**Four-wheel mobile robot platform for inspection**

**Who needs it**
- Inspection teams who look into culverts, mine roads and damaged buildings before people go in. They need colour and thermal pictures, air readings and position, sent by radio, also in the dark.

**Use and load**
- Payload 20 kg, its centre of gravity up to 100 mm above the mounting face.
- Payload plates have M4 screws on a 25 mm grid. Clear area at least 220 x 120 mm, centred between the wheels; mounting face no higher than 300 mm.
- At least 1.1 m/s; turns on the spot; climbs 30% laden.
- Two hours of mixed driving per charge.
- 340 W of drive power at 12.8 V nominal, to suit our chargers.
- Stop pressed or supply lost: halts within 0.5 m on the level, laden, and must not run away on a slope.

**Size and mass**
- Fits a 500 mm cube with the long antennas off.
- Ground clearance at least 55 mm.
- At most 16 kg without payload.

**Must work with**
- Two 2.4 GHz antennas, 20 mm across and 600 mm long, with N connectors. They come off for transport and get brushed by cables: 10 N sideways at the tip.
- Payload supplies of 5, 12 and 24 V; Ethernet, USB, I2C, SPI and UART.

**Environment**
- Mud, grit, rain and spray, air up to 40 °C. No immersion.

**Volume and cost**
- 25 a year.
- Build cost up to €6,000 each; one-off tooling up to €3,000 for the whole product.

**Maker**
- A small robot firm with assembly and electronics benches. Local job shops do machining, casting, welding, sheet metal, moulding, composites, printing, rubber and finishing; circuit boards and standard parts come from distributors.

The designer's answer:

**What the wheels must do**

I allow 13.8 kg for the robot, so laden it is 33.8 kg, or 83 N a wheel. A 30% slope pulls it back with 33.8 x 9.81 x 0.287 = 95 N. On a wheel of 96 mm radius, shared by four, that is 2.3 N m each.

Turning on the spot asks for more. With no steering, the tyres scrub sideways. At a grip of 0.8 and a wheelbase L and track B, each wheel must push with 0.8 x 83 x L/√(L² + B²). Using the full 500 mm of length with 192 mm tyres gives a wheelbase of 308 mm, and 4.1 N m a wheel at my track of 373. A wheelbase of 258 needs 3.6 N m and makes the robot 450 long. I take the short one for its torque margin and pay with less resistance to pitching.

The 340 W splits into four 85 W motors. At 12 V and about 5,930 rpm, a 49:1 planetary gearbox gives 121 rpm and, at 75% efficiency, 5 N m. That is 1.22 m/s. The peak is 14.8 N m, for starts and steps. Two larger motors with a chain along each side would save two gearmotors, but would add sprockets, tensioners and axle shafts, and a chain to look after. Four gearmotors lie across the hull in pairs, each reaching 126 mm in from the wall's outer face, so 20 mm remain between their encoder caps. The battery stands between the two pairs.

**Keeping wheel loads out of the gearbox**

If the wheel sat on the gearbox shaft, its middle would be 60 mm from the gearbox face, and wheel load and side grip together would bend the shaft with about 11 N m. So each wheel has its own turned 6061 hub housing with two sealed 6001 bearings, 16 mm between centres, inside the rim. The wheel's middle lies only 4.5 mm outside the outer bearing's centre. Side grip of 66 N at the tread makes 6.4 N m, or 400 N on each bearing; with the wheel's weight the outer one sees 500 N. With no suspension the robot can stand on two wheels, which doubles this to 1 kN, against a static rating of about 2.3 kN.

The housing bolts from outside, through the hull wall, into an 8 mm motor plate whose bore centres both housing and gearbox. The 2 mm wall is only clamped between them. A folded brace ties each axle's two plates together and stands on the floor, so the walls don't take the tilting moment alone.

Torque goes through a 4 mm key, a steel shaft, a 10 mm hexagon, an adapter and a 24 mm hexagon into the rim. At the peak the key presses with 2,470 N on 16 x 1.5 mm, or 103 MPa. The M8 nut, at 15 N m, pulls about 9.4 kN through a 6.2 mm thread relief: 310 MPa, and up to an estimated 480 with the twist of tightening. I therefore buy the 42CrMo4 bar quenched and tempered, at 750 MPa yield. The nut clamps metal on metal; the printed rim is nipped by only 0.04 mm.

**A body without tooling**

The tooling limit settles much of the body. Moulds for two end shells and a rim would each take more than the allowance, so these are sintered in PA12, and hull and lid are cut and folded. I compare a nylon tub with a folded one: nylon would insulate the motor drivers, while aluminium walls cool them through thermal pads. A welded box needs seams and a jig. One U of 2 mm 5052, 272 wide, makes floor and both walls with two bends.

Nose and tail share one faceted shell with a lip that slides 6 mm into the hull's sides against foam. The plastic nose also lets the satellite receiver see the sky. The tail carries a flat 2 mm panel with the sockets and an air duct.

The 1.5 mm lid lies on the walls and carries the 3 mm deck on ten 20 mm standoffs. Eight of them stand 13 mm inside the walls, so the payload bends little of the lid. The deck has tapped M4 holes on the 25 mm grid. All four antennas, the two long ones on the data radio and two short rods for telemetry, stand behind y = 68, which leaves 256 x 136 mm clear and centred. The long ones sit in printed sockets with a slit neck: slacken four screws and the antenna draws out with its plug.

**Energy, and what happens when it goes**

Two hours need a guess at the mean power. Sixteen 32700 lithium iron phosphate cells, four in series and four in parallel, give 12.8 V and 24 Ah: 307 Wh, or 154 W for two hours. Cobalt-type cells would save roughly a kilogram, but I have mass to spare and prefer the cell that tolerates abuse better. At peak torque a motor takes 25 A at 47% duty, so four take 47 A from the pack. The electronics share its 50 A fuse, so such peaks must stay short.

A spring-applied brake on each motor would hold on a slope, but adds length where only 20 mm is free between two motors. So far only a relay acts: it lays 1 ohm across each motor whenever its coil is dead. From full speed the motor makes about 10 V, so 8 A flow through 1.24 ohm. A lower resistance would brake harder and lift the rear wheels sooner on a descent.

**Eyes, air and leads**

Camera, two lamps and a germanium window sit in one printed bezel that comes out forwards with its boards. Each lamp runs at 140 mA on 12 V, 1.7 W, and its 34 x 56 mm board is the heat sink. Hubs have lip seals and O-rings. Foam seals the side laps, the lid, the bezel and the rear panel; the laps under the belly have none, and the floor has four drains.

No lead crosses a moving joint, since the motors stand still in the hull. Motor leads run low along the sides, and most signal leads above the electronics tray; those to the USB and Ethernet sockets pass under it. Leads join the power, controller, driver and lamp boards by keyed plugs, and each payload voltage has its own socket type. The four antenna leads pass the lid in sealed bulkheads, with enough slack to lift it.

**Putting it together**

Gearmotors go in through the hull's open ends, and hubs bolt on from outside. Braces follow through the ends too, drivers, battery and loaded electronics tray from above, then nose and tail, the rest of the harness, the lid with its deck, and the wheels. A wheel comes off with one nut. Changing the pack means lifting out the electronics above it; I accept that, because charging is through the rear panel.

**Against the brief**

The model doesn't have the changes due before release: it still has the 272 mm hull, and lacks the spring-applied brakes, their delayed closing, foam in the belly laps and a means of finding position without the sky.

- **Size:** met. Against 500 each way it is 450 long, 445 wide and 425 high over the short antennas, once both long antennas are drawn out. A 324 mm whip on a magnet foot in place of the second short rod would make it 594 high; the telemetry's range is to be tested with the two short rods.
- **Clearance:** met, 62 mm under the belly screws against 55.
- **Mass:** 12.2 kg for the body and an estimated 13.8 with deck and antennas; within 16, to be weighed with the brakes and the wider hull.
- **Deck:** met. Face at 267 mm of 300 allowed, clear area 256 x 136 against 220 x 120, M4 on the 25 mm grid.
- **Speed, turning, slope:** met by calculation at 1.22 m/s against 1.1, with 3.6 and 2.3 N m needed against 5 rated.
- **Drive power and voltage:** met, 4 x 85 = 340 W at 12.8 V.
- **Two hours:** to be tested with the brakes held open, which takes current too; with a new pack, drained flat, it holds if the mean stays under 154 W, and with an aged one at less.
- **Stopping:** not met on a slope, and to be tested on the level. I estimate 0.25 m laden on the level. On 30% the robot creeps at about 0.3 m/s, as nothing holds it without power, and in a culvert nobody can reach it with a chock. Before release each motor must get a spring-applied brake, in a hull widened within the 500 - 445 = 55 mm still free. The brakes must close only once the relays have slowed the robot, also when the supply fails, or they could pitch it over. The brake's torque and length, and what holds it open for that moment without supply, are still to be worked out.
- **20 kg payload:** to be tested for pitching, also as the brakes lock the wheels out of the downhill creep. In a hard stop downhill on the relays alone the rear wheels go light; I estimate that it stays upright with a centred payload up to 130 mm above the deck. Its 196 N amid a 242 mm span bends a 116 mm strip of deck to 68 MPa, against some 190 at yield.
- **Antennas:** they fit and come off. 10 N at the tip puts about 75 N on the most loaded socket screw; antenna, deck and lid are to be tested.
- **Sensing, payload supplies and data:** supplies and data met, with a socket for each. Cameras, lamps, air sensors and radio are fitted; their reach in the dark and underground is to be tested. Position isn't met there, as the receiver needs the sky: wheel encoders with a gyro, not in the model yet, or another means must give it. Which gases count, and whether mine roads may hold firedamp, against which nothing here is protected, is to be asked of the buyer.
- **Rain, mud, 40 °C:** to be tested. The lamps' LEDs work out at about 90 °C in air of 45, against their 110, but at rated load the motors alone give 4 x 8.5² x 0.24 = 69 W to the closed hull: how warm its air gets must be worked out first. The belly laps need foam too, as the pack's lower copper lies 3.5 mm above the floor.
- **Cost:** not costed; parts and work at 25 a year must be priced against €6,000, and tooling against €3,000. Sintered shells and rims, folded sheet, bought gearmotors and the absence of any mould serve both limits.

design.py (build123d, millimetres) builds the pieces and their assembly, and ends with product, the parts list, where each made piece names the folder of its shop programs. Its other words: bodies: what moves as one, the first standing still; joins: how the copies of a body hold; joints: a tree, each at 0 in the pose drawn; couples: gears, screws, belts and cables; rolls: how it runs on the floor; cables: drawn only; order: each copy with the way it comes from, and how far; show: about six seconds of the product at work; along: threaded on before the wire is fixed; carries: the load of its use; yearly: how many are made in a year; spec: the ratings, loads, sizes and flows of such a product; drives: what moves each axis; tools: tool points with their payload; unit: two parts of one bought reducer or screw. Part 1 of 3:

FILE: design.py
"""Robex a four-wheel skid-steer inspection robot. The nose points to -y."""

import functools
import math

from build123d import *


# ---- Axes
TRACK, WHEELBASE, WHEEL_D, TYRE_W = 373, 258, 192, 72
AXLE_Y, AXLE_Z = WHEELBASE / 2, WHEEL_D / 2
CORNERS = {"front right": (1, -1), "front left": (-1, -1), "rear right": (1, 1), "rear left": (-1, 1)}
SIDES = (1, -1)

# ---- Fasteners: clearance holes, and the holes of clinch nuts and clinch standoffs
CLEAR = {2.2: 2.5, 3: 3.4, 4: 4.5}
LOOSE = {2.5: 3.1, 3: 4, 4: 5}  # where bent sheet or a long sintered shell sets the pitch
CLINCH_HOLE = {3: 4.2, 4: 5.4}
STANDOFF_HOLE, STUD_L = 4.2, 12
TAPPING_PILOT = 1.8
BEND_K = 0.38

# ---- Hull, nose and tail
HULL_HALF, HULL_T, BELLY, HULL_TOP = 136, 2, 65, 242.5
WALL_X, FLOOR = HULL_HALF - HULL_T, BELLY + HULL_T
NOSE_Y, CHIN_Z, BROW_Z = 203, 99, 185  # the upright face between two 45 degree slopes
CHIN_Y, BROW_Y = NOSE_Y - (CHIN_Z - BELLY), NOSE_Y - (HULL_TOP - BROW_Z)
SEAM = ((166, BELLY), (166, 170), (138, 198), (138, HULL_TOP))  # y, z where nose and tail meet the hull
HULL_END = SEAM[0][0]
SHELL_T, CHEEK_T, SHELL_LAP, SHELL_PLAY = 2.5, 5, 6, 1
SEAL_T, LEDGE_SEAL = 1.5, (2 * (HULL_HALF - 4), 4.5)  # closed-cell foam, squeezed to the shells' play in the laps and under lid and bezel
DRAINS, DRAIN_D = [(i * 115, j * 85) for i in SIDES for j in SIDES], 3
EDGE_R, CREASE_R = 4, 5
BELLY_SCREW_X, BELLY_SCREW_Y = (-73, -41, 41, 73), 161

# ---- Lid
LID_T, LID_HALF, SKIRT_H, SKIRT_END = 1.5, 139, 16, 142
LID_TOP = HULL_TOP + LID_T
LID_EDGE = 0.3  # the break on both edges of its cut outline
GASKET_T, GASKET_FITTED = 2.2, LID_HALF - LID_T - HULL_HALF  # 2 mm closed-cell foam on its adhesive
LID_STOP, BOSS_STOP = 8, 6.5  # rings and bosses that take the screws' load past the foam
LID_SCREW_Y, LID_SCREW_Z = (-125, 0, 125), 235
LIP_EAR, LIP_NOTCH, NOTCH_FOOT, NOTCH_TOP = 38.5, 20, 86, 74.5  # lengths down the slope, half widths
LIP_SCREW_X, LIP_SCREW_S = (-127, -93, 93, 127), 29.5

# ---- Deck and antennas
DECK_W, DECK_L, DECK_T, DECK_GAP = 256, 276, 3, 20
DECK_Z = LID_TOP + DECK_GAP
DECK_TOP = DECK_Z + DECK_T
POST_X, POST_Y = 121, 130
POSTS = [(s * POST_X, POST_Y * k / 3) for s in SIDES for k in (-3, -1, 1, 3)] + [(0, s * POST_Y) for s in SIDES]
DECK_GRID, DECK_SCREW_HOLE, M4_SINK = 25, 5, 9
MASTS = [(s * 65.5, 98) for s in (-1, 1)]  # all antennas stand behind y = 68, so that a payload sits on the deck's middle
MAST_D, MAST_L, MAST_CAP_D, MAST_CAP_H = 20, 600, 23, 20
SOCKET_D, SOCKET_FOOT, SOCKET_CONE, SOCKET_H, SOCKET_NECK = 60, 54, 68, 123, 32
MAST_Z, SOCKET_FLOOR, SOCKET_BOSS, MAST_PLAY = 56, 5, 10, 0.3
N_NUT, N_NUT_D, N_BODY_D = (-17, -5), 19, 14  # the N plug's coupling nut, below the radome and slimmer than it, and its body
SOCKET_SCREWS = [(i * 19, j * 14) for i in SIDES for j in SIDES]
EAR_HALF, EAR_TOP, EAR_T, CLAMP_GAP = 27, 113, 7, 2
CLAMP_SCREWS = [(s * 21, z) for z in (103, 77) for s in SIDES]
CLAMP_COUNTERBORE = 3
STUBS, STUB_L, STUB_LEAN, STUB_KNEE = [(-40, 128), (-13, 85)], 141, 5, 17
GROMMETS, GROMMET_HOLE, MAST_HOLE = [(-25, 114), (2, 111)], 16, 20  # holes in the deck that an SMA angle plug passes
SMA_THREAD, SMA_PLUG_L, SMA_ELBOW, COAX = 6.35, 24, (10, 12.5), 2.8  # SMA, 1/4-36; the plugs' reach below and above the lid

# ---- Sensor bezel; its own x and y lie in the nose's face, z points forward
BEZEL_AT, BEZEL_W, BEZEL_H, BEZEL_T, BEZEL_WALL = (-8.5, 138), 186, 71, 10, 2.5
BEZEL_CORNER = ((0, 9.5), (3.5, 6.5), (3.5, 4), (8, 0))
BEZEL_SCREWS = [(x, s * 19.5) for x in (-81, 40, 79) for s in SIDES]
BEZEL_COUNTERBORE = 2.5
BEZEL_SEAL, BEZEL_SEAL_R, BEZEL_SEAL_W = (BEZEL_W - 4, BEZEL_H - 4), 14, 4
CAMERA_X, BLOCK_W, BLOCK_T, CAMERA_RECESS = -21.5, 41, 14, 33
LAMP_X, LAMP_RECESS, LAMP_D = (CAMERA_X - 36, CAMERA_X + 36), 25, 19.5
WINDOW_AT, WINDOW_RIM, WINDOW_OPEN, WINDOW_PROUD = (60, -8), (30, 27), (22, 18), 3
CAMERA_Z, CAMERA_BOARD, CAMERA_HOLES = -11, 32, 28
BARREL_D, BARREL_CORD, BARREL_SEAL, SEAL_SEAT = 17, 3, 22, (-3, 1)  # O-ring round the camera's lens
LENS_Z, LENS_D, LENS_T, LAMP_Z, LAMP_BOARD = -5, 22, 2, -7.5, (34, 56)  # the lamp board is its LEDs' heat sink
THERMAL_Z, THERMAL_BOARD, PANE = -9, (25, 40), (25, 21, 1.5)
SMALL_BOARD_HOLES = [(0, s * 16.5) for s in SIDES]
GNSS_S, GNSS_DEPTH = 52, 10  # down the nose's slope, and under it

# ---- Tyre: u runs across the tread, s round it; the blocks repeat mirrored
TREAD_ROWS, TREAD_DEPTH, CROWN_FLAT, CROWN_DROP = 12, 4, 14, 3.5
RIM_R, CELLS, CELL_IN, CELL_OUT, CELL_L = 72, 28, 74.5, 86, 16.5
TREAD_BLOCKS = (
    ((6.5, 0.8), (17, 0.8), (10, 15), (2, 9.5)), ((6.5, -0.8), (2, -9.5), (10, -15), (17, -0.8)),  # chevron
    ((-38, -4), (-24, -12), (-14, -7), (-23, -0.6), (-38, -0.6)), ((-38, 0.6), (-23, 0.6), (-14, 7), (-24, 12), (-38, 4)),  # claw
    ((23, -5), (29, -9), (38, -9), (38, 9), (29, 9), (23, 5)),  # shoulder block
    ((-15, 18), (-5.5, 15), (4, 34.5)), ((-4, 15.5), (15, 32), (5.5, 35)),  # split middle bar
    ((-38, 11), (-13, 29), (-17, 37), (-38, 24)), ((38, 39), (13, 21), (17, 13), (38, 26)),  # shoulder bars
)
TREAD_STUD = ((-12.5, 0), (-5, -6.5), (0.5, 0), (-5, 6.5))
TREAD_PHASE = {"front right": 44, "front left": 0, "rear right": 5, "rear left": 20}

# ---- Wheel drive; z runs outward along the axle from the hull's outer face
HUB_D = 64
WHEEL_Z = TRACK / 2 - HULL_HALF
HUB_FLANGE, HUB_SKIRT, HUB_POCKET, HUB_NOSE_D, HUB_L, HUB_BORE = 8, 28, (17.5, 30), 34, 59, 21
PILOT_D, SPIGOT_L, SPIGOT_PLAY = 25, 6, 0.02
HUB_BOLTS = [(i * 18, j * 18) for i in SIDES for j in SIDES]
DOWEL_AT, DOWEL_D, DOWEL_L, DOWEL_OUT, DOWEL_HOLE = (12.5, 12.5), 3, 12, 4, 3.1  # clocks plate, wall and hub
O_RING_SPAN, O_RING_R, O_RING_CORD, O_GROOVE_W, O_GROOVE_DEPTH = 51, 15, 1.5, 2.1, 1.15  # a rounded square outside the bolts
BEARING_BORE, BEARING_D, BEARING_W, BEARING_RING = 12, 28, 8, 17.1  # 6001-2RS
BEARING_Z, SPACER_L, BEARING_RELIEF = 26, 8, 24.5
INNER_SPACER, OUTER_SPACER = (12.2, 16), (24.5, 27.9)
CLIP_Z = BEARING_Z + 2 * BEARING_W + SPACER_L
BORE_GROOVE = (29.4, 1.3)  # DIN 472-28
SEAL_BORE, SEAL_W = 18, 7  # DIN 3760 18 x 28 x 7
PLATE_W, PLATE_T, PLATE_R, PLATE_TOP = 52, 8, 3, 40
PLATE_TAPS, PLATE_TAP, PLATE_DRILL, GEAR_COUNTERBORE = [s * 16 for s in SIDES], 8.5, 10, (7.6, 4.4)  # threads in its top edge
GEAR_Z = -HULL_T - PLATE_T
GEAR_D, GEAR_L, MOTOR_L, ENCODER_L, GEAR_RATIO = 42, 40, 66, 10, 49
GEAR_BOLTS = [(17.5, 0), (0, 17.5), (-17.5, 0), (0, -17.5)]
OUTPUT_D, OUTPUT_L, KEY_W, KEY_L, KEY_Z, KEY_SEAT = 12, 27, 4, 20, -5.5, 3.5
KEYWAY_TO, RUN_OUT_D, RUN_OUT_Z = 7.8, 4.8, 16.5
SLEEVE_D, SLEEVE_Z, SLEEVE_DEPTH, CENTRE_HOLE = 20, -7.5, 26.5, 1.5
COLLAR_D, COLLAR_Z, GRIND_RELIEF = 16.5, BEARING_Z - 1.5, 11.5  # the shoulder that bears on the inner ring
SEAT_D, SHAFT_SHOULDER, SHAFT_END, SHAFT_THREAD, THREAD_RELIEF = 12.01, 72, 86.5, 8, (6.2, 2.5)
DRIVE_AF, DRIVE_PLAY, DRIVE_Z = 10, 0.05, CLIP_Z - 0.5  # the shaft's hexagon
HEX_AF, FLANGE_D, FLANGE_Z, RIM_SEAT, HEX_END, WASHER_T = 24, 40, 60, 62.5, 74, 2  # the adapter's flange and hexagon, and the wheel washer
RIM_T, RIM_WEB, RIM_HUB_R, RIM_STRETCH, RIM_PLAY, RIM_NIP = 2.5, 2, 23.5, 0.2, 0.3, 0.04
RIM_RIBS, RIB_T, RIB_H = 12, 2.5, (26, 14)  # the ribs' depth at hub and barrel
RIM_Z = (WHEEL_Z - TYRE_W / 2 + 0.5, WHEEL_Z + TYRE_W / 2 - 0.5)

# ---- Axle braces; their own y runs from the axle toward the hull's end
THIN_T = 1.5
BRACE_TOP, BRACE_END = AXLE_Z + PLATE_TOP + THIN_T, WALL_X - 0.5
BRACE_HALF, BRACE_LIP, BRACE_FOOT, BRACE_FOOT_HALF = 29, 10, 44, 95
BRACE_SCREWS = [(s * (WALL_X - PLATE_T / 2), y) for s in SIDES for y in PLATE_TAPS]
BRACE_TRUSS = ((58, 80), (24, 126)), ((46, 128), (114, 128), (82, 80))  # half of the web's middle window, and a side window
FUSE_X, FUSE_BODY, FUSE_HOLES = 78, (34, 16, 38), [(s * 21, 0) for s in SIDES]  # on the rear brace
BATTERY_PLUG_X, BATTERY_PLUG_L, BATTERY_PLUG_HOLES = -76, 40, [(0, s * 13) for s in SIDES]
HOLDER_FOOT, MAIN_LEAD_H = 4, 10.5

# ---- Battery: 16 cells 32700, four in series and four in parallel
BATTERY_CELL_D, BATTERY_CELL_L, CELL_PITCH, CELL_BOSS = 32.3, 70.5, 34, 1.2
CELL_ROWS = [(k - 1.5) * CELL_PITCH for k in range(4)]
HOLDER_W, HOLDER_H, HOLDER_LIP = 140, 10, 1.5
INSULATOR_T, BUS_T, BUS_W, BUS_PLAY, PAD_T, PAD_FITTED = 1, 0.5, 22, 0.6, 4, 2.8
RUNGS, RUNG_W = [k * CELL_PITCH for k in (-1, 0, 1)], 12  # between the rows of cells
PACK_Z = FLOOR + THIN_T + INSULATOR_T + HOLDER_LIP
PACK_TOP = PACK_Z + BATTERY_CELL_L
COVER_TOP = PACK_TOP + HOLDER_LIP + INSULATOR_T
PACK_ROOM, STRAP_W, STRAP_FOOT = HOLDER_W / 2 + 0.5, 44, 90
BATTERY_STUDS = [(i * 82, j * 13) for i in SIDES for j in SIDES]
BACK_WALL_Y, BACK_WALL_TOP, TAB_Y, TAB_END = PACK_ROOM + THIN_T, 124, 80, 87
BMS_AT, BMS_SIZE, BMS_HOLES = (-28, 101), (64, 38), [(i * 28, j * 15) for i in SIDES for j in SIDES]  # x, z on the tray's back wall
BMS_STANDOFF, BALANCE_X, BALANCE_H = 6, [-36 + 2.5 * k for k in range(5)], 4  # the five poles of the balance plug

# ---- Electronics tray and boards
PILLARS, PILLAR_L = [(i * 80, j * 92) for i in SIDES for j in SIDES], 90
TRAY_Z, TRAY_T = FLOOR + THIN_T + PILLAR_L, 2
TRAY_ENDS, TRAY_WIDE, TRAY_NARROW, TRAY_WING = (-122, 115), 104, 86, (-54, 26)
PCB_T, BOARD_STANDOFF, DRIVER_STANDOFF = 1.6, 8, 6
BOARD_Z = TRAY_Z + BOARD_STANDOFF
POWER_Y, POWER_SIZE = 69, (150, 90)
POWER_HOLES = [(i * 70, j * 40) for i in SIDES for j in SIDES] + [(0, -38), (-70, 0), (70, 0)]
CONTROL_Y, CONTROL_SIZE, CONTROL_HOLES = -12, (120, 66), [(i * 56, j * 29) for i in SIDES for j in SIDES]
DRIVER_Z, DRIVER_SIZE, CHANNEL_X = 170, (150, 84), {"a": 36, "b": -36}  # channel a lies toward the front on the right, and the rear on the left
DRIVER_HOLES = [(i * 70, j * 37) for i in SIDES for j in SIDES] + [(15, 37), (-15, 37), (0, -37)]
BRIDGE_AT, THERMAL_PAD = (-14, -24), (30, 14, 5)  # a channel's H-bridge and the pad behind it
COMPUTER_AT, COMPUTER_SIZE = (-30, -88), (85, 56)
COMPUTER_HOLES = [(x, s * 24.5) for x in (-39, 19) for s in SIDES]  # Raspberry Pi pattern 58 x 49
RADIO_AT, RADIO_SIZE, RADIO_HOLES = [(s * 83, -14) for s in SIDES], (38, 52, 14), [(0, s * 31) for s in SIDES]
SMA_AT, SMA_H = [(s * 11, -18) for s in SIDES], 10
SMA_PLACES = [(x + i, y + j) for x, y in RADIO_AT for i, j in SMA_AT]
LOOP_W, LOOP_Y, LOOP_Z = 20, -118, 210  # slack in the coaxial leads, so that the lid lifts 200 clear before they are unscrewed
BULKHEADS = [(math.copysign(114 if x * i > 0 else 92, x), 0) for x, _ in RADIO_AT for i, _ in SMA_AT]
TRAY_WINDOWS = ((52, 66, [(s * 34, POWER_Y + 3) for s in SIDES]), (96, 46, [(0, CONTROL_Y)]), (42, 44, [(-40, -88)]), (64, 52, [(34, -86)]))

# ---- Rear panel; its own x and y lie in the panel, z points backward
PANEL_Z, PANEL_SIZE, PANEL_T, PANEL_OPENING = (CHIN_Z + BROW_Z) / 2, (238, 78), 2, (214, 67)
PANEL_SCREWS, PANEL_EAR = [(i * x, j * y) for x, y in ((113, 27), (42, 34)) for i in SIDES for j in SIDES], 10
PAYLOAD_X, DATA_X = [-34 + 16 * k for k in range(5)], [-26 + 16 * k for k in range(3)]  # seen from the front
PAYLOAD_RAILS = {"24 V": 24, "12 V a": 12, "12 V b": 12, "5 V a": 5, "5 V b": 5}
PAYLOAD_POLES = {24: "3 poles", 12: "4 poles", 5: "5 poles, B-coded"}  # no plug fits a socket of another voltage
PORTS = {  # thread, flange, depth, and places in the panel
    **{f"Payload socket {volts} V": (8, 11, 16, [(-x, 25) for x, v in zip(PAYLOAD_X, PAYLOAD_RAILS.values()) if v == volts]) for volts in PAYLOAD_POLES},
    "Data socket": (8, 11, 16, [(-x, 9) for x in DATA_X[::2]]), "SPI socket": (8, 11, 16, [(-DATA_X[1], 9)]),
    "Charge socket": (16, 19, 20, [(0, -16)]), "Charge fuse": (12, 15, 26, [(-26, -16)]),
    "Ethernet socket": (20, 24, 34, [(-56, 16)]), "USB socket": (20, 24, 34, [(-89, 16)]),
}
PORT_THREAD, PORT_PROUD, CAP_T, CAP_STRETCH = 9, 4, 1.2, 0.03
RING_T, RING_FITTED, RINGS = 1, 0.8, {8: 11, 12: 15, 16: 19, 20: 24}  # flat rubber rings under the sockets' and switches' flanges, by thread
SWITCHES = {"Stop button": (16, 30, 54), "Main switch": (12, 38, -54)}  # thread, depth and x on the tail's upper slope, inside the tyres' and the tail's reach
SWITCH_S, SWITCH_PAD, SWITCH_BODY = 47, (38, 28, 4), (30, 17)
DUCT_X, DUCT_SIZE, DUCT_DEPTH, DUCT_T, DUCT_SCREWS = 74, (62, 46), 17, 2, [(0, s * 27) for s in SIDES]
FILTER_T, SENSOR_SEAL_T, DUST, DUST_AT, DUST_PORTS, DUST_SOCKET = 6, 4, (41, 12), (-8, 0), [(s * 10, 14) for s in SIDES], (10, 0)
AIR_WAY, GAS_AT, GAS_POST, GAS_ROOM, MODULE_SOCKET = (12, 32), (21.5, 0), 4, 15, (9, 5)

# ---- Keyed connectors: width, depth and mated height; and where they sit on the boards (kind, x, y, turn)
JST = {"XH2": 2.5, "XH3": 2.5, "XH4": 2.5, "PH2": 2, "PH3": 2, "PH4": 2, "PH6": 2, "PH8": 2, "PH10": 2}  # pitch
PLUGS = {"XT60": (16, 8.2, 22), "XT30": (10.4, 5.4, 16),
         **{kind: (pitch * (int(kind[2:]) + 1) - 0.1, *{"XH": (5.8, 10), "PH": (4.5, 8)}[kind[:2]]) for kind, pitch in JST.items()}}
POWER_PINS = {"XT60": (7.2, 4.5), "XT30": (5, 1.8)}  # pitch, and the hole in the board
RAIL_PLUG = {5: "XH2", 12: "XH3", 24: "XH4"}  # each voltage has its own number of poles
LAMP_PLUGS = {"supply": (RAIL_PLUG[12], 0, 9, 0)}  # on the back
POWER_PLUGS = {
    "battery": ("XT60", 0, -18, -90), "right drive": ("XT60", 56, -18, -90), "left drive": ("XT60", -56, -18, -90),
    **{name: (RAIL_PLUG[volts], x, 39, 0) for (name, volts), x in zip(PAYLOAD_RAILS.items(), PAYLOAD_X)},
    "stop": ("PH2", SWITCHES["Stop button"][2], 39, 0), "right coil": ("PH3", 42, -6, 0), "left coil": ("PH3", -42, -6, 0),
    "computer": (RAIL_PLUG[5], -54, -39, 0), "left lamp": (RAIL_PLUG[12], -35, -39, 0), "right lamp": (RAIL_PLUG[12], -19, -39, 0),
    "link": ("PH6", 24, -39, 0), "radio": (RAIL_PLUG[12], 52, -39, 0),
}
CONTROL_PLUGS = {  # the SPI plug alone has 3.3 V on pin 1, and alone has eight poles
    **{name: ("PH4", sx * 54, sy * 12, 90) for name, (sx, sy) in CORNERS.items()},
    "right driver": ("PH10", 43, -4, 90), "left driver": ("PH10", -43, -4, 90),
    "air": ("PH6", -42, 27, 0), "I2C": ("PH4", DATA_X[0], 27, 0), "SPI": ("PH8", DATA_X[1], 27, 0), "UART": ("PH4", DATA_X[2], 27, 0), "link": ("PH6", 24, 27, 0),
    "telemetry": ("PH4", -26, -27, 0), "GNSS": ("PH4", 0, -27, 0), "USB": ("PH4", 26, -27, 0),
}
DRIVER_PLUGS = {
    "supply": ("XT60", 0, 34, 0), **{f"motor {k}": ("XT30", x + 24, -33, 0) for k, x in CHANNEL_X.items()}, "signal": ("PH10", -30, 28.5, 0), "coil": ("PH3", 36, 18, 0),
}

UP, DOWN = (Align.CENTER, Align.CENTER, Align.MIN), (Align.CENTER, Align.CENTER, Align.MAX)
CUT, ROOT2 = Mode.SUBTRACT, math.sqrt(2)


def spot(origin, z=(0, 0, 1), x=None):
    """A place whose z axis points the given way."""
    return Location(Plane(origin, x_dir=x or ((0, 1, 0) if z[0] else (1, 0, 0)), z_dir=z))


def outline(plane, *points, corners=0):
    """A polygon on a plane, its corners rounded if asked."""
    with BuildSketch(plane) as sketch:
        Polygon(*points, align=None)
        if corners:
            fillet(sketch.vertices(), corners)
    return sketch.sketch


def spin(*points, mode=Mode.ADD):
    """Revolves a half section of (radius, z) points about z."""
    revolve(outline(Plane.XZ, *points), Axis.Z, mode=mode)


def rod(d, z0, z1, at=((0, 0),), mode=Mode.ADD):
    """Upright cylinders from z0 to z1 at each (x, y)."""
    with Locations(*[(x, y, z0) for x, y in at]):
        Cylinder(d / 2, z1 - z0, align=UP, mode=mode)


def slab(w, h, z0, z1, at=((0, 0),), r=0, mode=Mode.ADD):
    """Upright blocks from z0 to z1 at each (x, y), with corner radius r."""
    with BuildSketch(Plane.XY.offset(z0)) as sketch:
        with Locations(*at):
            RectangleRounded(w, h, r) if r else Rectangle(w, h)
    extrude(sketch.sketch, z1 - z0, mode=mode)


def hexagon(flats, z0, z1, mode=Mode.ADD):
    """A hexagon on the z axis, with its corners on x."""
    with BuildSketch(Plane.XY.offset(z0)) as sketch:
        RegularPolygon(flats / 2, 6, major_radius=False)
    extrude(sketch.sketch, z1 - z0, mode=mode)


def bore(places, d, depth, mode=CUT):
    """Holes (or bosses) that run down the z axis of each place."""
    with Locations(*places):
        Cylinder(d / 2, depth, align=DOWN, mode=mode)


def channel(plane, t, half, z0, z1):
    """The section of a U of thickness t: its back lies at z0, its legs end at z1."""
    way = math.copysign(1, z1 - z0)
    with BuildSketch(plane) as sketch:
        for inset, mode in ((0, Mode.ADD), (t, CUT)):
            with Locations((0, z0 + way * (inset + 200))):
                RectangleRounded(2 * (half - inset), 400, 2 * t - inset, mode=mode)
        with Locations((0, (z0 + z1) / 2)):
            Rectangle(4 * half, abs(z1 - z0), mode=Mode.INTERSECT)
    return sketch.sketch


ENDS = (Location(), Rot(0, 0, 180))  # nose and tail
SLOPE = spot((0, -BROW_Y, HULL_TOP), (0, -1, 1))  # the nose's upper slope; its y runs uphill
BEZEL = spot((BEZEL_AT[0], -NOSE_Y, BEZEL_AT[1]), (0, -1, 0))
HUBS = [spot((sx * HULL_HALF, sy * AXLE_Y, AXLE_Z), (sx, 0, 0), (0, sx, 0)) for sx, sy in CORNERS.values()]
LIP_SCREWS = [SLOPE * Pos(x, -LIP_SCREW_S) for x in LIP_SCREW_X]
LID_SCREWS = [spot((s * LID_HALF, y, LID_SCREW_Z), (s, 0, 0)) for s in SIDES for y in LID_SCREW_Y]
BELLY_SCREWS = [spot((x, -BELLY_SCREW_Y, BELLY), (0, 0, -1)) for x in BELLY_SCREW_X]
GNSS = SLOPE * Location((0, -GNSS_S, -GNSS_DEPTH), (0, 0, 90))
SWITCH_PLACES = {name: SLOPE * Pos(-x, -SWITCH_S) for name, (_, _, x) in SWITCHES.items()}  # on the tail, before it is turned round
LEDGE = (0, -SEAM[-1][0] - LEDGE_SEAL[1] / 2)
BRACES = [end * Pos(0, AXLE_Y) for end in reversed(ENDS)]  # front and rear


# ---------------------------------------------------------------- body
def make_hull():
    """One U of sheet: floor and both side walls."""
    with BuildPart() as hull:
        extrude(channel(Plane.XZ, HULL_T, HULL_HALF, BELLY, HULL_TOP), HULL_END, both=True)
        side = outline(Plane.YZ, *SEAM, *[(-y, z) for y, z in reversed(SEAM)])
        extrude(side, LID_HALF, both=True, mode=Mode.INTERSECT)
        bore(HUBS, PILOT_D + 0.4, HULL_T)
        bore([hub * Pos(p) for hub in HUBS for p in HUB_BOLTS], CLEAR[4], HULL_T)
        bore([hub * Pos(DOWEL_AT) for hub in HUBS], DOWEL_D + 0.2, HULL_T)
        bore(LID_SCREWS, CLINCH_HOLE[4], LID_HALF - WALL_X)
        bore([end * p for end in ENDS for p in BELLY_SCREWS], LOOSE[3], HULL_T)
        bore([p * Pos(Z=HULL_T) for p in DRIVER_STANDOFFS], STANDOFF_HOLE, HULL_T)
        rod(4, BELLY, FLOOR, BATTERY_STUDS + PILLARS, CUT)
        rod(DRAIN_D, BELLY, FLOOR, DRAINS, CUT)
    return hull.part


def make_axle_brace():
    """A Z of sheet across the hull: its top ties two motor plates together, and its trussed web stands on the floor"""
    split, (middle, side) = (FLOOR + BRACE_TOP) / 2, BRACE_TRUSS
    half = [(BRACE_FOOT_HALF, FLOOR), (BRACE_FOOT_HALF, FLOOR + BRACE_LIP), (BRACE_END, BRACE_TOP - BRACE_LIP), (BRACE_END, BRACE_TOP)]
    mirrored = lambda points: [(-x, z) for x, z in reversed(points)]
    with BuildPart() as brace:
        extrude(channel(Plane.YZ, THIN_T, BRACE_HALF, BRACE_TOP, split), BRACE_END, both=True)
        slab(2 * BRACE_END, 10, split, BRACE_TOP - BRACE_LIP, [(0, BRACE_HALF)], mode=CUT)
        extrude(channel(Plane.YZ.shift_origin((0, THIN_T - BRACE_HALF - 30, 0)), THIN_T, 30, FLOOR, split), BRACE_END, both=True)
        extrude(outline(Plane.XZ.offset(BRACE_FOOT), *half, *mirrored(half)), -BRACE_FOOT - BRACE_HALF, mode=Mode.INTERSECT)
        for window in ([*middle, *mirrored(middle)], side, mirrored(side)):
            extrude(outline(Plane.XZ.offset(BRACE_HALF), *window, corners=5), THIN_T, both=True, mode=CUT)
        slab(96, 32, BRACE_TOP - THIN_T, BRACE_TOP, r=8, mode=CUT)
        rod(CLEAR[3], BRACE_TOP - THIN_T, BRACE_TOP, BRACE_SCREWS, CUT)
        rod(CLINCH_HOLE[3], BRACE_TOP - THIN_T, BRACE_TOP, brace_nuts(), CUT)
        rod(LOOSE[4], FLOOR, FLOOR + THIN_T, [(x, y - AXLE_Y) for x, y in PILLARS if y > 0], CUT)
    return brace.part


def brace_nuts():
    return [(x + i, j) for x, holes in ((FUSE_X, FUSE_HOLES), (BATTERY_PLUG_X, BATTERY_PLUG_HOLES)) for i, j in holes]


@functools.cache
def end_shell():
    """The faceted shell that nose and tail share, with a lip that slides into the hull."""
    back, lap_half, room_half = -HULL_END + 50, WALL_X - SHELL_PLAY, HULL_HALF - CHEEK_T
    shift = SHELL_T * math.tan(math.radians(22.5))
    with BuildPart() as shell:
        with BuildSketch(Plane.YZ) as side:
            Polygon((back, BELLY), (-CHIN_Y, BELLY), (-NOSE_Y, CHIN_Z), (-NOSE_Y, BROW_Z), (-BROW_Y, HULL_TOP), (back, HULL_TOP), align=None)
            fillet(side.vertices().filter_by_position(Axis.X, -NOSE_Y, -BROW_Y), CREASE_R)
        extrude(amount=HULL_HALF, both=True)
        cheeks = shell.faces().filter_by(Axis.X).edges()
        fillet([e for e in cheeks if e.center().Y < back - 1], EDGE_R)
        extrude(outline(Plane.YZ, *[(-y, z) for y, z in SEAM], (0, HULL_TOP), (0, BELLY)), LID_HALF, both=True, mode=CUT)
        lip_top = HULL_TOP - EDGE_R
        seam = [(-y, min(max(z, FLOOR), lip_top)) for y, z in SEAM]
        lip = outline(Plane.YZ, *[(y - 2, z) for y, z in seam], *[(y + SHELL_LAP + 2 * (z == FLOOR), z) for y, z in reversed(seam)])
        extrude(lip, lap_half, both=True)
        for s in SIDES:  # room for the hull's bends
            corner = outline(Plane.XZ.offset(HULL_END), (s * WALL_X, FLOOR), (s * (WALL_X - 2), FLOOR), (s * WALL_X, FLOOR + 2))
            extrude(corner, -20, mode=CUT)
        tongue = FLOOR + SHELL_T
        room = outline(Plane.YZ, (back, tongue), (-CHIN_Y + SHELL_T * ROOT2 - (tongue - BELLY), tongue), (-NOSE_Y + SHELL_T, CHIN_Z + shift),
                       (-NOSE_Y + SHELL_T, BROW_Z - shift), (-BROW_Y + shift, HULL_TOP - SHELL_T), (back, HULL_TOP - SHELL_T))
        extrude(room, room_half, both=True, mode=CUT)
        belly_bosses = [(x, -BELLY_SCREW_Y) for x in BELLY_SCREW_X]
        slab(10, 14, FLOOR, FLOOR + 7.5, [(x, y - 3) for x, y in belly_bosses], r=3)
        rod(4, FLOOR, FLOOR + 7.5, belly_bosses, CUT)
        bore([p * Pos(Z=-1) for p in LIP_SCREWS], 10, 7.5, Mode.ADD)
        bore(LIP_SCREWS, 4, 7)
        slab(*LEDGE_SEAL, HULL_TOP - SHELL_PLAY, HULL_TOP, [LEDGE], mode=CUT)
    return shell.part


def make_seam_gasket():
    """Foam strip on a shell's lip, against the side wall; its x runs from the shell into the hull"""
    seam = [(-y, min(max(z, FLOOR + 2), HULL_TOP - EDGE_R)) for y, z in SEAM]
    with BuildPart() as gasket:
        extrude(outline(Plane.XY, *[(y + SHELL_LAP, z) for y, z in seam], *reversed(seam)), SEAL_T)
    return gasket.part


def make_ledge_gasket():
    """Foam strip along a shell's top edge, under the lid"""
    with BuildPart() as gasket:
        slab(*LEDGE_SEAL, 0, SEAL_T)
    return gasket.part


def make_nose():
    with BuildPart() as nose:
        add(end_shell())
        inserts = [BEZEL * Pos(p) for p in BEZEL_SCREWS]
        bore([p * Pos(Z=-1) for p in inserts], 7.5, 6.5, Mode.ADD)
        bore(inserts, 3.5, 6)
        with BuildSketch(Plane(BEZEL)):  # openings behind the bezel
            with Locations((CAMERA_X, 0)):
                RectangleRounded(LAMP_X[1] - LAMP_X[0] + LAMP_BOARD[0] + 3, LAMP_BOARD[1] + 3, 1.5)
            with Locations(WINDOW_AT):
                RectangleRounded(THERMAL_BOARD[0] + 4, THERMAL_BOARD[1] + 3, 1.5)
        extrude(amount=-2 * SHELL_T, mode=CUT)
        posts = [GNSS * Pos(p) * Rot(X=180) for p in SMALL_BOARD_HOLES]  # for the satellite receiver
        bore(posts, 5.5, GNSS_DEPTH - 1, Mode.ADD)
        bore(posts, TAPPING_PILOT, 6.5)
    return nose.part


def make_tail():
    """Built like the nose, and turned round when it is placed"""
    with BuildPart() as tail:
        add(end_shell())
        face = spot((0, -NOSE_Y, PANEL_Z), (0, -1, 0))
        inserts = [face * Pos(p) for p in PANEL_SCREWS]
        with BuildSketch(Plane(face)):
            RectangleRounded(*PANEL_OPENING, 3)
            with Locations(*PANEL_SCREWS):
                Circle(PANEL_EAR / 2, mode=CUT)
        extrude(amount=-2 * SHELL_T, mode=CUT)
        bore([p * Pos(Z=-1) for p in inserts], 8.5, 6, Mode.ADD)
        stops = [p * Pos(Z=GASKET_FITTED) for p in inserts]
        bore(stops, BOSS_STOP, GASKET_FITTED + 1, Mode.ADD)
        bore(stops, 4, 7)
        with Locations(*SWITCH_PLACES.values()):
            Box(*SWITCH_PAD, align=DOWN)
        for name, place in SWITCH_PLACES.items():
            bore([place], SWITCHES[name][0] + 0.4, SWITCH_PAD[2])
    return tail.part


def make_lid(edge=LID_EDGE):
    """Two skirts, and a notched lip down each slope; with edge = 0, as it leaves laser and brake."""
    tangent = LID_T * math.tan(math.radians(22.5))
    top_end, flat_half = BROW_Y - tangent, LID_HALF - 2 * LID_T
    lip_half = flat_half - LID_T
    with BuildPart() as lid:
        extrude(channel(Plane.XZ, LID_T, LID_HALF, LID_TOP, LID_TOP - SKIRT_H), SKIRT_END, both=True)
        slab(2 * lip_half, 2 * top_end, HULL_TOP, LID_TOP)
        for end, s in zip(ENDS, (-1, 1)):
            strip = outline(Plane.XZ.offset(-s * top_end), (-lip_half, HULL_TOP), (lip_half, HULL_TOP), (lip_half, LID_TOP), (-lip_half, LID_TOP))
            revolve(strip, Axis((0, s * top_end, HULL_TOP - LID_T), (-s, 0, 0)), 45)
            half = [(lip_half, -tangent), (lip_half, -tangent - 1.5), (LID_HALF, -7), (LID_HALF, -LIP_EAR), (NOTCH_FOOT, -LIP_EAR), (NOTCH_TOP, -LIP_NOTCH)]
            with BuildSketch(Plane(end * SLOPE)) as lip:
                Polygon(*half, *[(-x, y) for x, y in reversed(half)], align=None)
                fillet(lip.vertices().filter_by_position(Axis.Y, -LIP_EAR, -5), 2)
                with Locations(*[(x, -LIP_SCREW_S) for x in LIP_SCREW_X]):
                    Circle(LOOSE[3] / 2, mode=CUT)
            extrude(amount=LID_T)
        bore(LID_SCREWS, LOOSE[4], LID_T)
        rod(CLEAR[4], HULL_TOP, LID_TOP, POSTS, CUT)
        rod(SMA_THREAD + 0.25, HULL_TOP, LID_TOP, BULKHEADS, CUT)
        if edge:
            skins = lid.faces().filter_by(lambda f: f.area > 2 * lip_half and f.center().Z > LID_TOP - SKIRT_H + LID_T)  # both sides of the sheet, flats and bends
            borders = [e for f in skins for e in f.outer_wire().edges()]
            chamfer([e for e in borders if borders.count(e) == 1], edge)
    return lid.part


def make_lid_gasket():
    """Foam strip between skirt and side wall"""
    with BuildPart() as gasket:
        slab(2 * SEAM[-1][0], 12, 0, GASKET_T, r=1)
        rod(LID_STOP, 0, GASKET_T, [(y, 0) for y in LID_SCREW_Y], CUT)
    return gasket.part


def deck_taps():
    return [(x + i, y + j) for x, y in MASTS for i, j in SOCKET_SCREWS]


def deck_grid():
    """Tapped M4 holes for the payload, wherever nothing stands on the deck."""
    taken = [(p, SOCKET_D / 2 + 4) for p in MASTS] + [(p, 20) for p in STUBS + GROMMETS] + [(p, 12) for p in POSTS]
    grid = [(i * DECK_GRID, j * DECK_GRID) for j in range(-4, 5) for i in range(-4, 5)]
    return [p for p in grid if all(math.dist(p, q) > room for q, room in taken)]


def make_deck():
    with BuildPart() as deck:
        slab(DECK_W, DECK_L, 0, DECK_T, r=5)
        with Locations(*[(x, y, DECK_T) for x, y in POSTS]):
            CounterSinkHole(DECK_SCREW_HOLE / 2, M4_SINK / 2, counter_sink_angle=90)
        rod(4, 0, DECK_T, deck_grid(), CUT)
        rod(CLEAR[4], 0, DECK_T, STUBS, CUT)
        rod(MAST_HOLE, 0, DECK_T, MASTS, CUT)
        rod(GROMMET_HOLE, 0, DECK_T, GROMMETS, CUT)
        rod(3, 0, DECK_T, deck_taps(), CUT)
    return deck.part


def make_bezel():
    half_w, half_h = BEZEL_W / 2, BEZEL_H / 2
    quarter = [(half_w - a, half_h - b) for a, b in BEZEL_CORNER]
    top = quarter + [(-x, y) for x, y in reversed(quarter)]
    lamps, camera, back = [(x, 0) for x in LAMP_X], [(CAMERA_X, 0)], BEZEL_T - BEZEL_WALL
    camera_posts = [(CAMERA_X + i * CAMERA_HOLES / 2, j * CAMERA_HOLES / 2) for i in SIDES for j in SIDES]
    lamp_posts = [(x + i, j) for x in LAMP_X for i, j in SMALL_BOARD_HOLES]
    thermal_posts = [(WINDOW_AT[0] + i, WINDOW_AT[1] + j) for i, j in SMALL_BOARD_HOLES]
    with BuildPart() as bezel:
        extrude(outline(Plane.XY, *top, *[(-x, -y) for x, y in top]), BEZEL_T)
        chamfer(bezel.faces().sort_by(Axis.Z)[-1].edges(), 0.6)
        foot, crown = BLOCK_W / 2, BLOCK_W / 2 - 2
        block = [(-foot, back), (foot, back), (foot, BEZEL_T), (crown, BLOCK_T), (-crown, BLOCK_T), (-foot, BEZEL_T)]
        extrude(outline(Plane.XZ, *[(CAMERA_X + x, z) for x, z in block]), half_h, both=True)
        slab(*WINDOW_RIM, BEZEL_T, BEZEL_T + WINDOW_PROUD, [WINDOW_AT], r=5.5)
        chamfer(bezel.edges().filter_by_position(Axis.Z, BEZEL_T + WINDOW_PROUD - 0.1, BEZEL_T + WINDOW_PROUD + 0.1), 1.5)
        slab(*[size - 2 * BEZEL_SEAL_W for size in BEZEL_SEAL], 0, back, r=BEZEL_SEAL_R - BEZEL_SEAL_W, mode=CUT)  # hollow behind
        slab(*BEZEL_SEAL, 0, SHELL_PLAY, r=BEZEL_SEAL_R, mode=CUT)  # rebate for the gasket
        rod(8.5, 0, back, BEZEL_SCREWS)
        rod(CAMERA_RECESS + 3, 0, back, camera)
        rod(BARREL_SEAL + 4, SEAL_SEAT[0], 0, camera)
        rod(LAMP_RECESS + 2, LAMP_Z, back, lamps)
        slab(*WINDOW_RIM, 0, back, [WINDOW_AT], r=2)
        for posts, z in ((camera_posts, CAMERA_Z), (lamp_posts, LAMP_Z), (thermal_posts, THERMAL_Z)):
            rod(6.5, z, back, posts)
            rod(TAPPING_PILOT, z, z + 7, posts, CUT)
        with Locations((CAMERA_X, 0, 2)):
            Cone(9.5, CAMERA_RECESS / 2, BLOCK_T - 2, align=UP, mode=CUT)
        rod(19, 0, 2, camera, CUT)
        rod(BARREL_SEAL, *SEAL_SEAT, camera, CUT)
        with Locations(*[(x, 0, LENS_Z + LENS_T) for x in LAMP_X]):
            Cone(LAMP_D / 2, LAMP_RECESS / 2, BEZEL_T - LENS_Z - LENS_T, align=UP, mode=CUT)
        rod(LENS_D + 0.6, LAMP_Z, LENS_Z + LENS_T, lamps, CUT)
        slab(*WINDOW_OPEN, 0, BLOCK_T, [WINDOW_AT], r=2, mode=CUT)
        slab(PANE[0] + 2, PANE[1] + 2, 0, PANE[2], [WINDOW_AT], r=0.5, mode=CUT)
        rod(LOOSE[2.5], 0, BEZEL_T, BEZEL_SCREWS, CUT)
        rod(5.2, BEZEL_T - BEZEL_COUNTERBORE, BEZEL_T, BEZEL_SCREWS, CUT)
    return bezel.part


def make_bezel_gasket():
    """Foam ring between bezel and nose"""
    with BuildPart() as gasket:
        slab(*BEZEL_SEAL, 0, SEAL_T, r=BEZEL_SEAL_R)
        slab(*[size - 2 * BEZEL_SEAL_W for size in BEZEL_SEAL], 0, SEAL_T, r=BEZEL_SEAL_R - BEZEL_SEAL_W, mode=CUT)
    return gasket.part


def make_lamp_lens():
    with BuildPart() as lens:
        rod(LENS_D, 0, LENS_T)
    return lens.part


# ---------------------------------------------------------------- antennas
def make_antenna_socket():
    """Foot, cone and a slit neck, which four screws through its ears draw shut on the antenna. Slackened, the antenna draws out with its plug."""
    neck, inside = SOCKET_NECK / 2, SOCKET_D / 2 - 2.5
    with BuildPart() as socket:
        spin((0, 0), (SOCKET_D / 2, 0), (SOCKET_D / 2, SOCKET_FOOT), (neck, SOCKET_CONE), (neck, SOCKET_H), (0, SOCKET_H))
        fillet(socket.edges().sort_by(Axis.Z)[-1], 4.5)
        ears = outline(Plane.XZ, (-EAR_HALF, 30), (EAR_HALF, 30), (EAR_HALF, EAR_TOP), (-EAR_HALF, EAR_TOP), corners=4)
        extrude(ears, EAR_T, both=True)
        seat, mouth, ledge, body = (MAST_D + MAST_PLAY) / 2, SOCKET_H - 1, MAST_Z + N_NUT[0], N_BODY_D / 2 + 0.5
        spin((0, 0), (inside, 0), (inside, SOCKET_FOOT - 1), (seat + 2.5, SOCKET_FOOT - 1), (seat + 2.5, ledge - 3), (body, ledge - 3), (body, ledge), (seat, ledge),
             (seat, mouth), (seat + 0.8, SOCKET_H), (0, SOCKET_H), mode=CUT)  # the plug's nut stands on the ledge
        slab(SOCKET_D, CLAMP_GAP, SOCKET_CONE - 7, SOCKET_H, mode=CUT)
        rod(SOCKET_BOSS, 0, SOCKET_FOOT - 1, SOCKET_SCREWS)
        rod(6.4, SOCKET_FLOOR, SOCKET_CONE, SOCKET_SCREWS, CUT)
        rod(CLEAR[3], 0, SOCKET_FLOOR, SOCKET_SCREWS, CUT)
        with BuildSketch(Plane.XZ.offset(SOCKET_D / 2)):  # drain and cable notch
            RectangleRounded(6.5, 18, 2)
        extrude(amount=-6, mode=CUT)
        screws = [spot((x, -EAR_T, z), (0, -1, 0)) for x, z in CLAMP_SCREWS]
        bore(screws, 7.8, CLAMP_COUNTERBORE)
        bore(screws, CLEAR[4], EAR_T)
        bore([spot((x, EAR_T, z), (0, 1, 0)) for x, z in CLAMP_SCREWS], 5, EAR_T)
    return socket.part


def make_antenna():
    """Fibreglass radome with its cap, and an N connector (5/8-24) underneath."""
    r, cap = MAST_D / 2, MAST_CAP_D / 2
    with BuildPart() as antenna:
        spin((0, -14), (8, -14), (8, 0), (r, 0), (r, MAST_L - MAST_CAP_H), (cap, MAST_L - MAST_CAP_H), (cap, MAST_L - 6), (5, MAST_L), (0, MAST_L))
        fillet(antenna.edges().filter_by(GeomType.CIRCLE).filter_by_position(Axis.Z, MAST_L - 7, MAST_L), 4)
    return antenna.part


def make_antenna_plug():
    """N plug"""
    (low, high), ring, body = N_NUT, N_NUT_D / 2, N_BODY_D / 2
    with BuildPart() as plug:
        spin((0, -30), (3, -30), (3, -21), (body, -21), (body, low), (ring, low), (ring, high), (8, high), (8, -14), (0, -14))
    return plug.part


def make_short_antenna():
    """A tapered rod on a knuckle, on a foot with an M4 hole."""
    with BuildPart() as rod_part:
        spin((0, 0), (4, 0), (4, 25), (1.6, STUB_L - 35), (1.6, STUB_L - 14), (2.8, STUB_L - 13), (2.8, STUB_L - 2), (1.4, STUB_L), (0, STUB_L))
    with BuildPart() as antenna:
        spin((0, 0), (8, 0), (8, 3), (4.5, 10), (3, STUB_KNEE), (0, STUB_KNEE))
        with Locations((0, 0, STUB_KNEE)):
            Sphere(4.5)
        with Locations(Location((0, 0, STUB_KNEE), (0, -STUB_LEAN, 0))):
            add(rod_part.part)
        rod(4, 0, 8, mode=CUT)
    return antenna.part


# ---------------------------------------------------------------- wheel
def tread_block(points, top_scale):
    """One tapered block, standing on the plane that touches the tyre under its middle."""
    u0, s0 = (sum(p[k] for p in points) / len(points) for k in (0, 1))
    plane = Plane.YZ.rotated((0, 0, math.degrees(s0 / AXLE_Z)))
    with BuildPart() as block:
        loft([outline(plane.offset(radius), *[((s - s0) * size, u0 + (u - u0) * size) for u, s in points])
              for radius, size in ((AXLE_Z - 10, 1.3), (AXLE_Z + 0.5, top_scale))], ruled=True)
        revolve(tread_crown(), Axis.Z, mode=Mode.INTERSECT)
    return block.part


def tread_crown():
    """The tyre's half section over the blocks: flat in the middle, falling to the shoulders."""
    radius, half = AXLE_Z, TYRE_W / 2
    with BuildSketch(Plane.XZ) as section:
        with BuildLine():
            Polyline((radius - CROWN_DROP, half), (RIM_R, half), (RIM_R, -half), (radius - CROWN_DROP, -half))
            Line((radius, -CROWN_FLAT), (radius, CROWN_FLAT))
            for s in SIDES:
                TangentArc((radius, s * CROWN_FLAT), (radius - CROWN_DROP, s * half), tangent=(0, s))
        make_face()
    return section.sketch

def make_tyre():
    """Airless tyre: faceted blocks on a honeycomb carcass."""
    middle = (CELL_IN + CELL_OUT) / 2
    row = [tread_block(points, 0.72) for points in TREAD_BLOCKS] + [tread_block(TREAD_STUD, 0.35)]
    rows = (row, [block.mirror(Plane.XY) for block in row])
    with BuildPart() as tyre:
        base, half = AXLE_Z - TREAD_DEPTH, TYRE_W / 2
        spin((RIM_R, -half), (base - CROWN_DROP, -half), (base, -CROWN_FLAT - 6), (base, CROWN_FLAT + 6), (base - CROWN_DROP, half), (RIM_R, half))
        add([Rot(Z=360 * k / TREAD_ROWS) * block for k in range(TREAD_ROWS) for block in rows[k % 2]], clean=False)
        with BuildSketch():
            with PolarLocations(0, CELLS):
                Polygon((CELL_IN, -CELL_L / 3), (middle, -CELL_L / 2), (CELL_OUT, -CELL_L / 2.5), (CELL_OUT, CELL_L / 2.5), (middle, CELL_L / 2), (CELL_IN, CELL_L / 3), align=None)
        extrude(amount=TYRE_W, both=True, clean=False, mode=CUT)
    return tyre.part


def make_rim():
    """A barrel on a ribbed disc, whose thick hub lies between the adapter's flange and the washer."""
    (z0, z1), seat, inside, cup = RIM_Z, RIM_R + RIM_STRETCH, RIM_R - RIM_T, FLANGE_D / 2 + 0.5
    disc, hub_end = z1 - RIB_H[0] / 2, HEX_END + RIM_NIP
    near, far = disc - RIM_WEB / 2, disc + RIM_WEB / 2
    with BuildPart() as rim:
        spin((inside, z0), (seat - 1, z0), (seat, z0 + 1), (seat, z1 - 1), (seat - 1, z1), (inside, z1), (inside, far), (RIM_HUB_R, far), (RIM_HUB_R, z1), (cup, z1),
             (cup, hub_end), (0, hub_end), (0, RIM_SEAT), (cup, RIM_SEAT), (cup, z1 - RIB_H[0]), (RIM_HUB_R, z1 - RIB_H[0]), (RIM_HUB_R, near), (inside, near))
        fillet(rim.edges().filter_by(GeomType.CIRCLE).filter_by(lambda e: e.radius > cup + 1).filter_by_position(Axis.Z, near - 0.01, far + 0.01), 1.5)
        with BuildSketch(Plane.XZ) as rib:
            with Locations((0, disc)):
                Polygon((cup + 1, -RIB_H[0] / 2), (inside + 1, -RIB_H[1] / 2), (inside + 1, RIB_H[1] / 2), (cup + 1, RIB_H[0] / 2), align=None)
        blade = extrude(rib.sketch, RIB_T / 2, both=True, mode=Mode.PRIVATE)
        with PolarLocations(0, RIM_RIBS):
            add(blade)
        hexagon(HEX_AF + RIM_PLAY, RIM_SEAT, hub_end, CUT)
        with Locations((0, 0, RIM_SEAT)):
            Cone(HEX_AF / 2 + 1, HEX_AF / 2 - 1, 2, align=UP, mode=CUT)
    return rim.part


def make_hub_housing():
    spigot, seat, nose, groove = (PILOT_D - SPIGOT_PLAY) / 2, BEARING_D / 2, HUB_NOSE_D / 2, BORE_GROOVE[0] / 2
    r, clip_end = HUB_D / 2, CLIP_Z + BORE_GROOVE[1]
    with BuildPart() as housing:
        spin((HUB_BORE / 2, -SPIGOT_L), (spigot - 0.5, -SPIGOT_L), (spigot, 0.5 - SPIGOT_L), (spigot, 0), (r, 0), (r, HUB_SKIRT - 0.5), (r - 0.5, HUB_SKIRT),
             (nose, HUB_SKIRT), (nose, HUB_L - 1), (nose - 1, HUB_L), (seat + 0.6, HUB_L), (seat, HUB_L - 1), (seat, clip_end), (groove, clip_end),
             (groove, CLIP_Z), (seat, CLIP_Z), (seat, BEARING_Z), (BEARING_RELIEF / 2, BEARING_Z), (BEARING_RELIEF / 2, BEARING_Z - 1), (HUB_BORE / 2, BEARING_Z - 1))
        spin(*[(x, HUB_FLANGE) for x in HUB_POCKET], *[(x, HUB_SKIRT) for x in reversed(HUB_POCKET)], mode=CUT)  # the screws' heads lie in this pocket
        with BuildSketch():
            for w, mode in ((O_GROOVE_W, Mode.ADD), (-O_GROOVE_W, CUT)):
                RectangleRounded(O_RING_SPAN + w, O_RING_SPAN + w, O_RING_R + w / 2, mode=mode)
        extrude(amount=O_GROOVE_DEPTH, mode=CUT)
        rod(CLEAR[4], 0, HUB_FLANGE, HUB_BOLTS, CUT)
        rod(DOWEL_HOLE, 0, DOWEL_OUT + 1, [DOWEL_AT], CUT)
    return housing.part


# ---------------------------------------------------------------- inside the wheel drive
def make_motor_plate():
    """Its bore centres the gearbox from one side and the hub housing from the other; the axle brace lies on its top edge."""
    edge = [spot((x, PLATE_TOP, PLATE_T / 2), (0, 1, 0)) for x in PLATE_TAPS]
    with BuildPart() as plate:
        slab(PLATE_W, PLATE_TOP + PLATE_W / 2, 0, PLATE_T, [(0, (PLATE_TOP - PLATE_W / 2) / 2)], r=PLATE_R)
        rod(PILOT_D, 0, PLATE_T, mode=CUT)
        chamfer(plate.edges().filter_by(GeomType.CIRCLE).filter_by(lambda e: e.radius == PILOT_D / 2), 0.3)
        rod(4, 0, PLATE_T, HUB_BOLTS, CUT)
        rod(DOWEL_D, 0, PLATE_T, [DOWEL_AT], CUT)
        rod(CLEAR[4], 0, PLATE_T, GEAR_BOLTS, CUT)
        rod(GEAR_COUNTERBORE[0], PLATE_T - GEAR_COUNTERBORE[1], PLATE_T, GEAR_BOLTS, CUT)
        bore(edge, 2.5, PLATE_DRILL)
        bore(edge, 3, PLATE_TAP)
    return plate.part


def shaft_profile():
    """The wheel shaft's outside from the sleeve's mouth to the threaded end, as (radius, z)."""
    sleeve, collar, seat, thread, groove, relief = SLEEVE_D / 2, COLLAR_D / 2, SEAT_D / 2, SHAFT_THREAD / 2, GRIND_RELIEF / 2, THREAD_RELIEF[0] / 2
    relief_end = SHAFT_SHOULDER + THREAD_RELIEF[1]
    return [(sleeve - 0.5, SLEEVE_Z), (sleeve, SLEEVE_Z + 0.5), (sleeve, COLLAR_Z), (collar, COLLAR_Z), (collar, BEARING_Z), (groove, BEARING_Z), (groove, BEARING_Z + 1),
            (seat, BEARING_Z + 1), (seat, SHAFT_SHOULDER - 1.5), (seat - 1.5, SHAFT_SHOULDER),
            (relief, SHAFT_SHOULDER), (relief, relief_end), (thread, relief_end), (thread, SHAFT_END - 1), (thread - 1, SHAFT_END)]


def make_wheel_shaft():
    """A keyed sleeve, the bearings' seat, a hexagon that drives the adapter, and the nut's thread."""
    mouth, floor = OUTPUT_D / 2, SLEEVE_Z + SLEEVE_DEPTH
    with BuildPart() as shaft:
        spin(*shaft_profile(), (CENTRE_HOLE, SHAFT_END), (0, SHAFT_END - CENTRE_HOLE / math.tan(math.radians(30))),
             (0, floor + mouth * math.tan(math.radians(20))), (mouth, floor), (mouth, SLEEVE_Z + 0.5), (mouth + 0.5, SLEEVE_Z))
        slab(KEYWAY_TO, KEY_W, SLEEVE_Z, RUN_OUT_Z, [(KEYWAY_TO / 2, 0)], mode=CUT)  # the keyway runs out into a cross hole
        bore([spot((SLEEVE_D, 0, RUN_OUT_Z), (1, 0, 0))], RUN_OUT_D, SLEEVE_D)
        with BuildSketch(Plane.XY.offset(DRIVE_Z)):
            Circle(SEAT_D)
            RegularPolygon((DRIVE_AF - DRIVE_PLAY) / 2, 6, major_radius=False, mode=CUT)
        extrude(amount=SHAFT_SHOULDER - DRIVE_Z, mode=CUT)
    return shaft.part


def sleeve_of(inside, outside, length, edge=0):
    with BuildPart() as sleeve:
        rod(outside, 0, length)
        rod(inside, 0, length, mode=CUT)
        if edge:
            chamfer(sleeve.edges().filter_by(GeomType.CIRCLE), edge)
    return sleeve.part


def make_inner_spacer():
    return sleeve_of(*INNER_SPACER, SPACER_L, 0.3)


def make_outer_spacer():
    return sleeve_of(*OUTER_SPACER, SPACER_L, 0.3)


def make_hex_adapter():
    """Its boss runs in the lip seal and bears on the inner ring. The wheel nut clamps washer, adapter, both inner rings and their spacer against the shaft's collar."""
    boss, flange, flat, hole = SEAL_BORE / 2, FLANGE_D / 2, HEX_AF / 2 - 0.3, DRIVE_AF / 2 + 1
    with BuildPart() as adapter:
        hexagon(HEX_AF, RIM_SEAT, HEX_END)
        spin((0, RIM_SEAT), (flat + 3, RIM_SEAT), (flat + 3, HEX_END - 3), (flat, HEX_END), (0, HEX_END), mode=Mode.INTERSECT)
        spin((0, CLIP_Z), (boss - 0.5, CLIP_Z), (boss, CLIP_Z + 1), (boss, FLANGE_Z), (flange, FLANGE_Z), (flange, RIM_SEAT), (0, RIM_SEAT))
        hexagon(DRIVE_AF, CLIP_Z, HEX_END, CUT)
        with Locations((0, 0, CLIP_Z)):
            Cone(hole, hole - 2, 2, align=UP, mode=CUT)
    return adapter.part


def make_gearbox():
    """Ring gear and flange of the two-stage planetary gearmotor."""
    back = GEAR_Z - GEAR_L
    with BuildPart() as case:
        spin((OUTPUT_D / 2 + 0.05, GEAR_Z + 2), (PILOT_D / 2 - 0.3, GEAR_Z + 2), (PILOT_D / 2 - 0.015, GEAR_Z + 1.7), (PILOT_D / 2 - 0.015, GEAR_Z), (GEAR_D / 2, GEAR_Z),
             (GEAR_D / 2, back), (4, back), (4, back + 3), (17, back + 3), (17, GEAR_Z - 11), (OUTPUT_D / 2 + 0.05, GEAR_Z - 11))
        rod(4, GEAR_Z - 9, GEAR_Z, GEAR_BOLTS, CUT)
    return case.part


def make_gearbox_output():
    """Keyed output shaft with the carriers and planets of both stages, as one solid without teeth"""
    planets = [(9.8 * math.cos(k * math.tau / 3), 9.8 * math.sin(k * math.tau / 3)) for k in range(3)]
    with BuildPart() as output:
        rod(OUTPUT_D - 0.02, GEAR_Z - 12, GEAR_Z + OUTPUT_L)
        chamfer(output.edges().sort_by(Axis.Z)[-1], 0.5)
        for carrier, planet in ((GEAR_Z - 11.2, 9), (GEAR_Z - 24.2, 8)):
            rod(31, carrier - 4, carrier)
            rod(14, carrier - 4 - planet, carrier - 4, planets)
        with BuildSketch(Plane.YZ.offset(KEY_SEAT)):
            with Locations((0, KEY_Z + KEY_L / 2)):
                SlotOverall(KEY_L, KEY_W, rotation=90)
        extrude(amount=KEY_W, mode=CUT)
    return output.part


def make_key():
    with BuildPart() as key:
        with BuildSketch(Plane.YZ):
            SlotOverall(KEY_L, KEY_W, rotation=90)
        extrude(amount=KEY_W)
    return key.part


MOTOR_FRONT = GEAR_Z - GEAR_L
MOTOR_BACK = MOTOR_FRONT - MOTOR_L


def make_motor():
    """Can, magnets and end shields of the 12 V motor."""
    r = GEAR_D / 2 - 0.25
    with BuildPart() as can:
        spin((2.55, MOTOR_FRONT), (r - 1, MOTOR_FRONT), (r, MOTOR_FRONT - 1), (r, MOTOR_BACK), (2.55, MOTOR_BACK), (2.55, MOTOR_BACK + 5), (r - 2, MOTOR_BACK + 5),
             (r - 2, MOTOR_BACK + 20), (14.5, MOTOR_BACK + 20), (14.5, MOTOR_FRONT - 10), (r - 2, MOTOR_FRONT - 10), (r - 2, MOTOR_FRONT - 4), (2.55, MOTOR_FRONT - 4))
    return can.part


def make_rotor():
    """Armature and commutator, with the sun pinion in front and the encoder's magnet ring behind."""
    with BuildPart() as rotor:
        rod(5, MOTOR_BACK - 4, MOTOR_FRONT + 4)
        rod(5.4, MOTOR_FRONT + 0.2, MOTOR_FRONT + 11)
        rod(28, MOTOR_BACK + 21, MOTOR_FRONT - 11)
        rod(20, MOTOR_BACK + 16, MOTOR_FRONT - 6)
        rod(10, MOTOR_BACK + 5.2, MOTOR_BACK + 16)
        rod(14, MOTOR_BACK - 4, MOTOR_BACK - 1)
    return rotor.part


def make_encoder():
    """Cap with the Hall board, and the block from which motor and encoder leads leave."""
    back = MOTOR_BACK - ENCODER_L
    with BuildPart() as cap:
        rod(40, back, MOTOR_BACK)
        fillet(cap.edges().sort_by(Axis.Z)[0], 2)
        slab(26, 22, back + 2, MOTOR_BACK, [(0, 25)], r=2)
        rod(36, back + 3.5, MOTOR_BACK, mode=CUT)
    return cap.part


def make_bearing_inner():
    return sleeve_of(BEARING_BORE, BEARING_RING, BEARING_W, 0.3)


def make_bearing_outer():
    with BuildPart() as ring:
        r, land, side = BEARING_D / 2, BEARING_RELIEF / 2 - 0.5, BEARING_RING / 2 + 0.05
        spin((side, 0.3), (land, 0.3), (land, 0), (r - 0.3, 0), (r, 0.3), (r, BEARING_W - 0.3), (r - 0.3, BEARING_W),
             (land, BEARING_W), (land, BEARING_W - 0.3), (side, BEARING_W - 0.3))
    return ring.part


def make_bore_clip():
    inside, outside, t = BEARING_D - 4.4, BORE_GROOVE[0], 1.2
    with BuildPart() as clip:
        add(sleeve_of(inside, outside, t))
        slab(outside / 2, inside / 5, 0, t, [(outside / 2, 0)], mode=CUT)
    return clip.part


def make_lip_seal():
    lip, r = SEAL_BORE / 2 - 0.15, BEARING_D / 2
    with BuildPart() as seal:
        spin((r - 1.5, 0), (r, 0), (r, SEAL_W), (lip + 1, SEAL_W), (lip + 1, 3.5), (lip, 2), (lip + 1, 1), (lip + 2.5, 1), (lip + 2.5, SEAL_W - 1.5), (r - 1.5, SEAL_W - 1.5))
    return seal.part
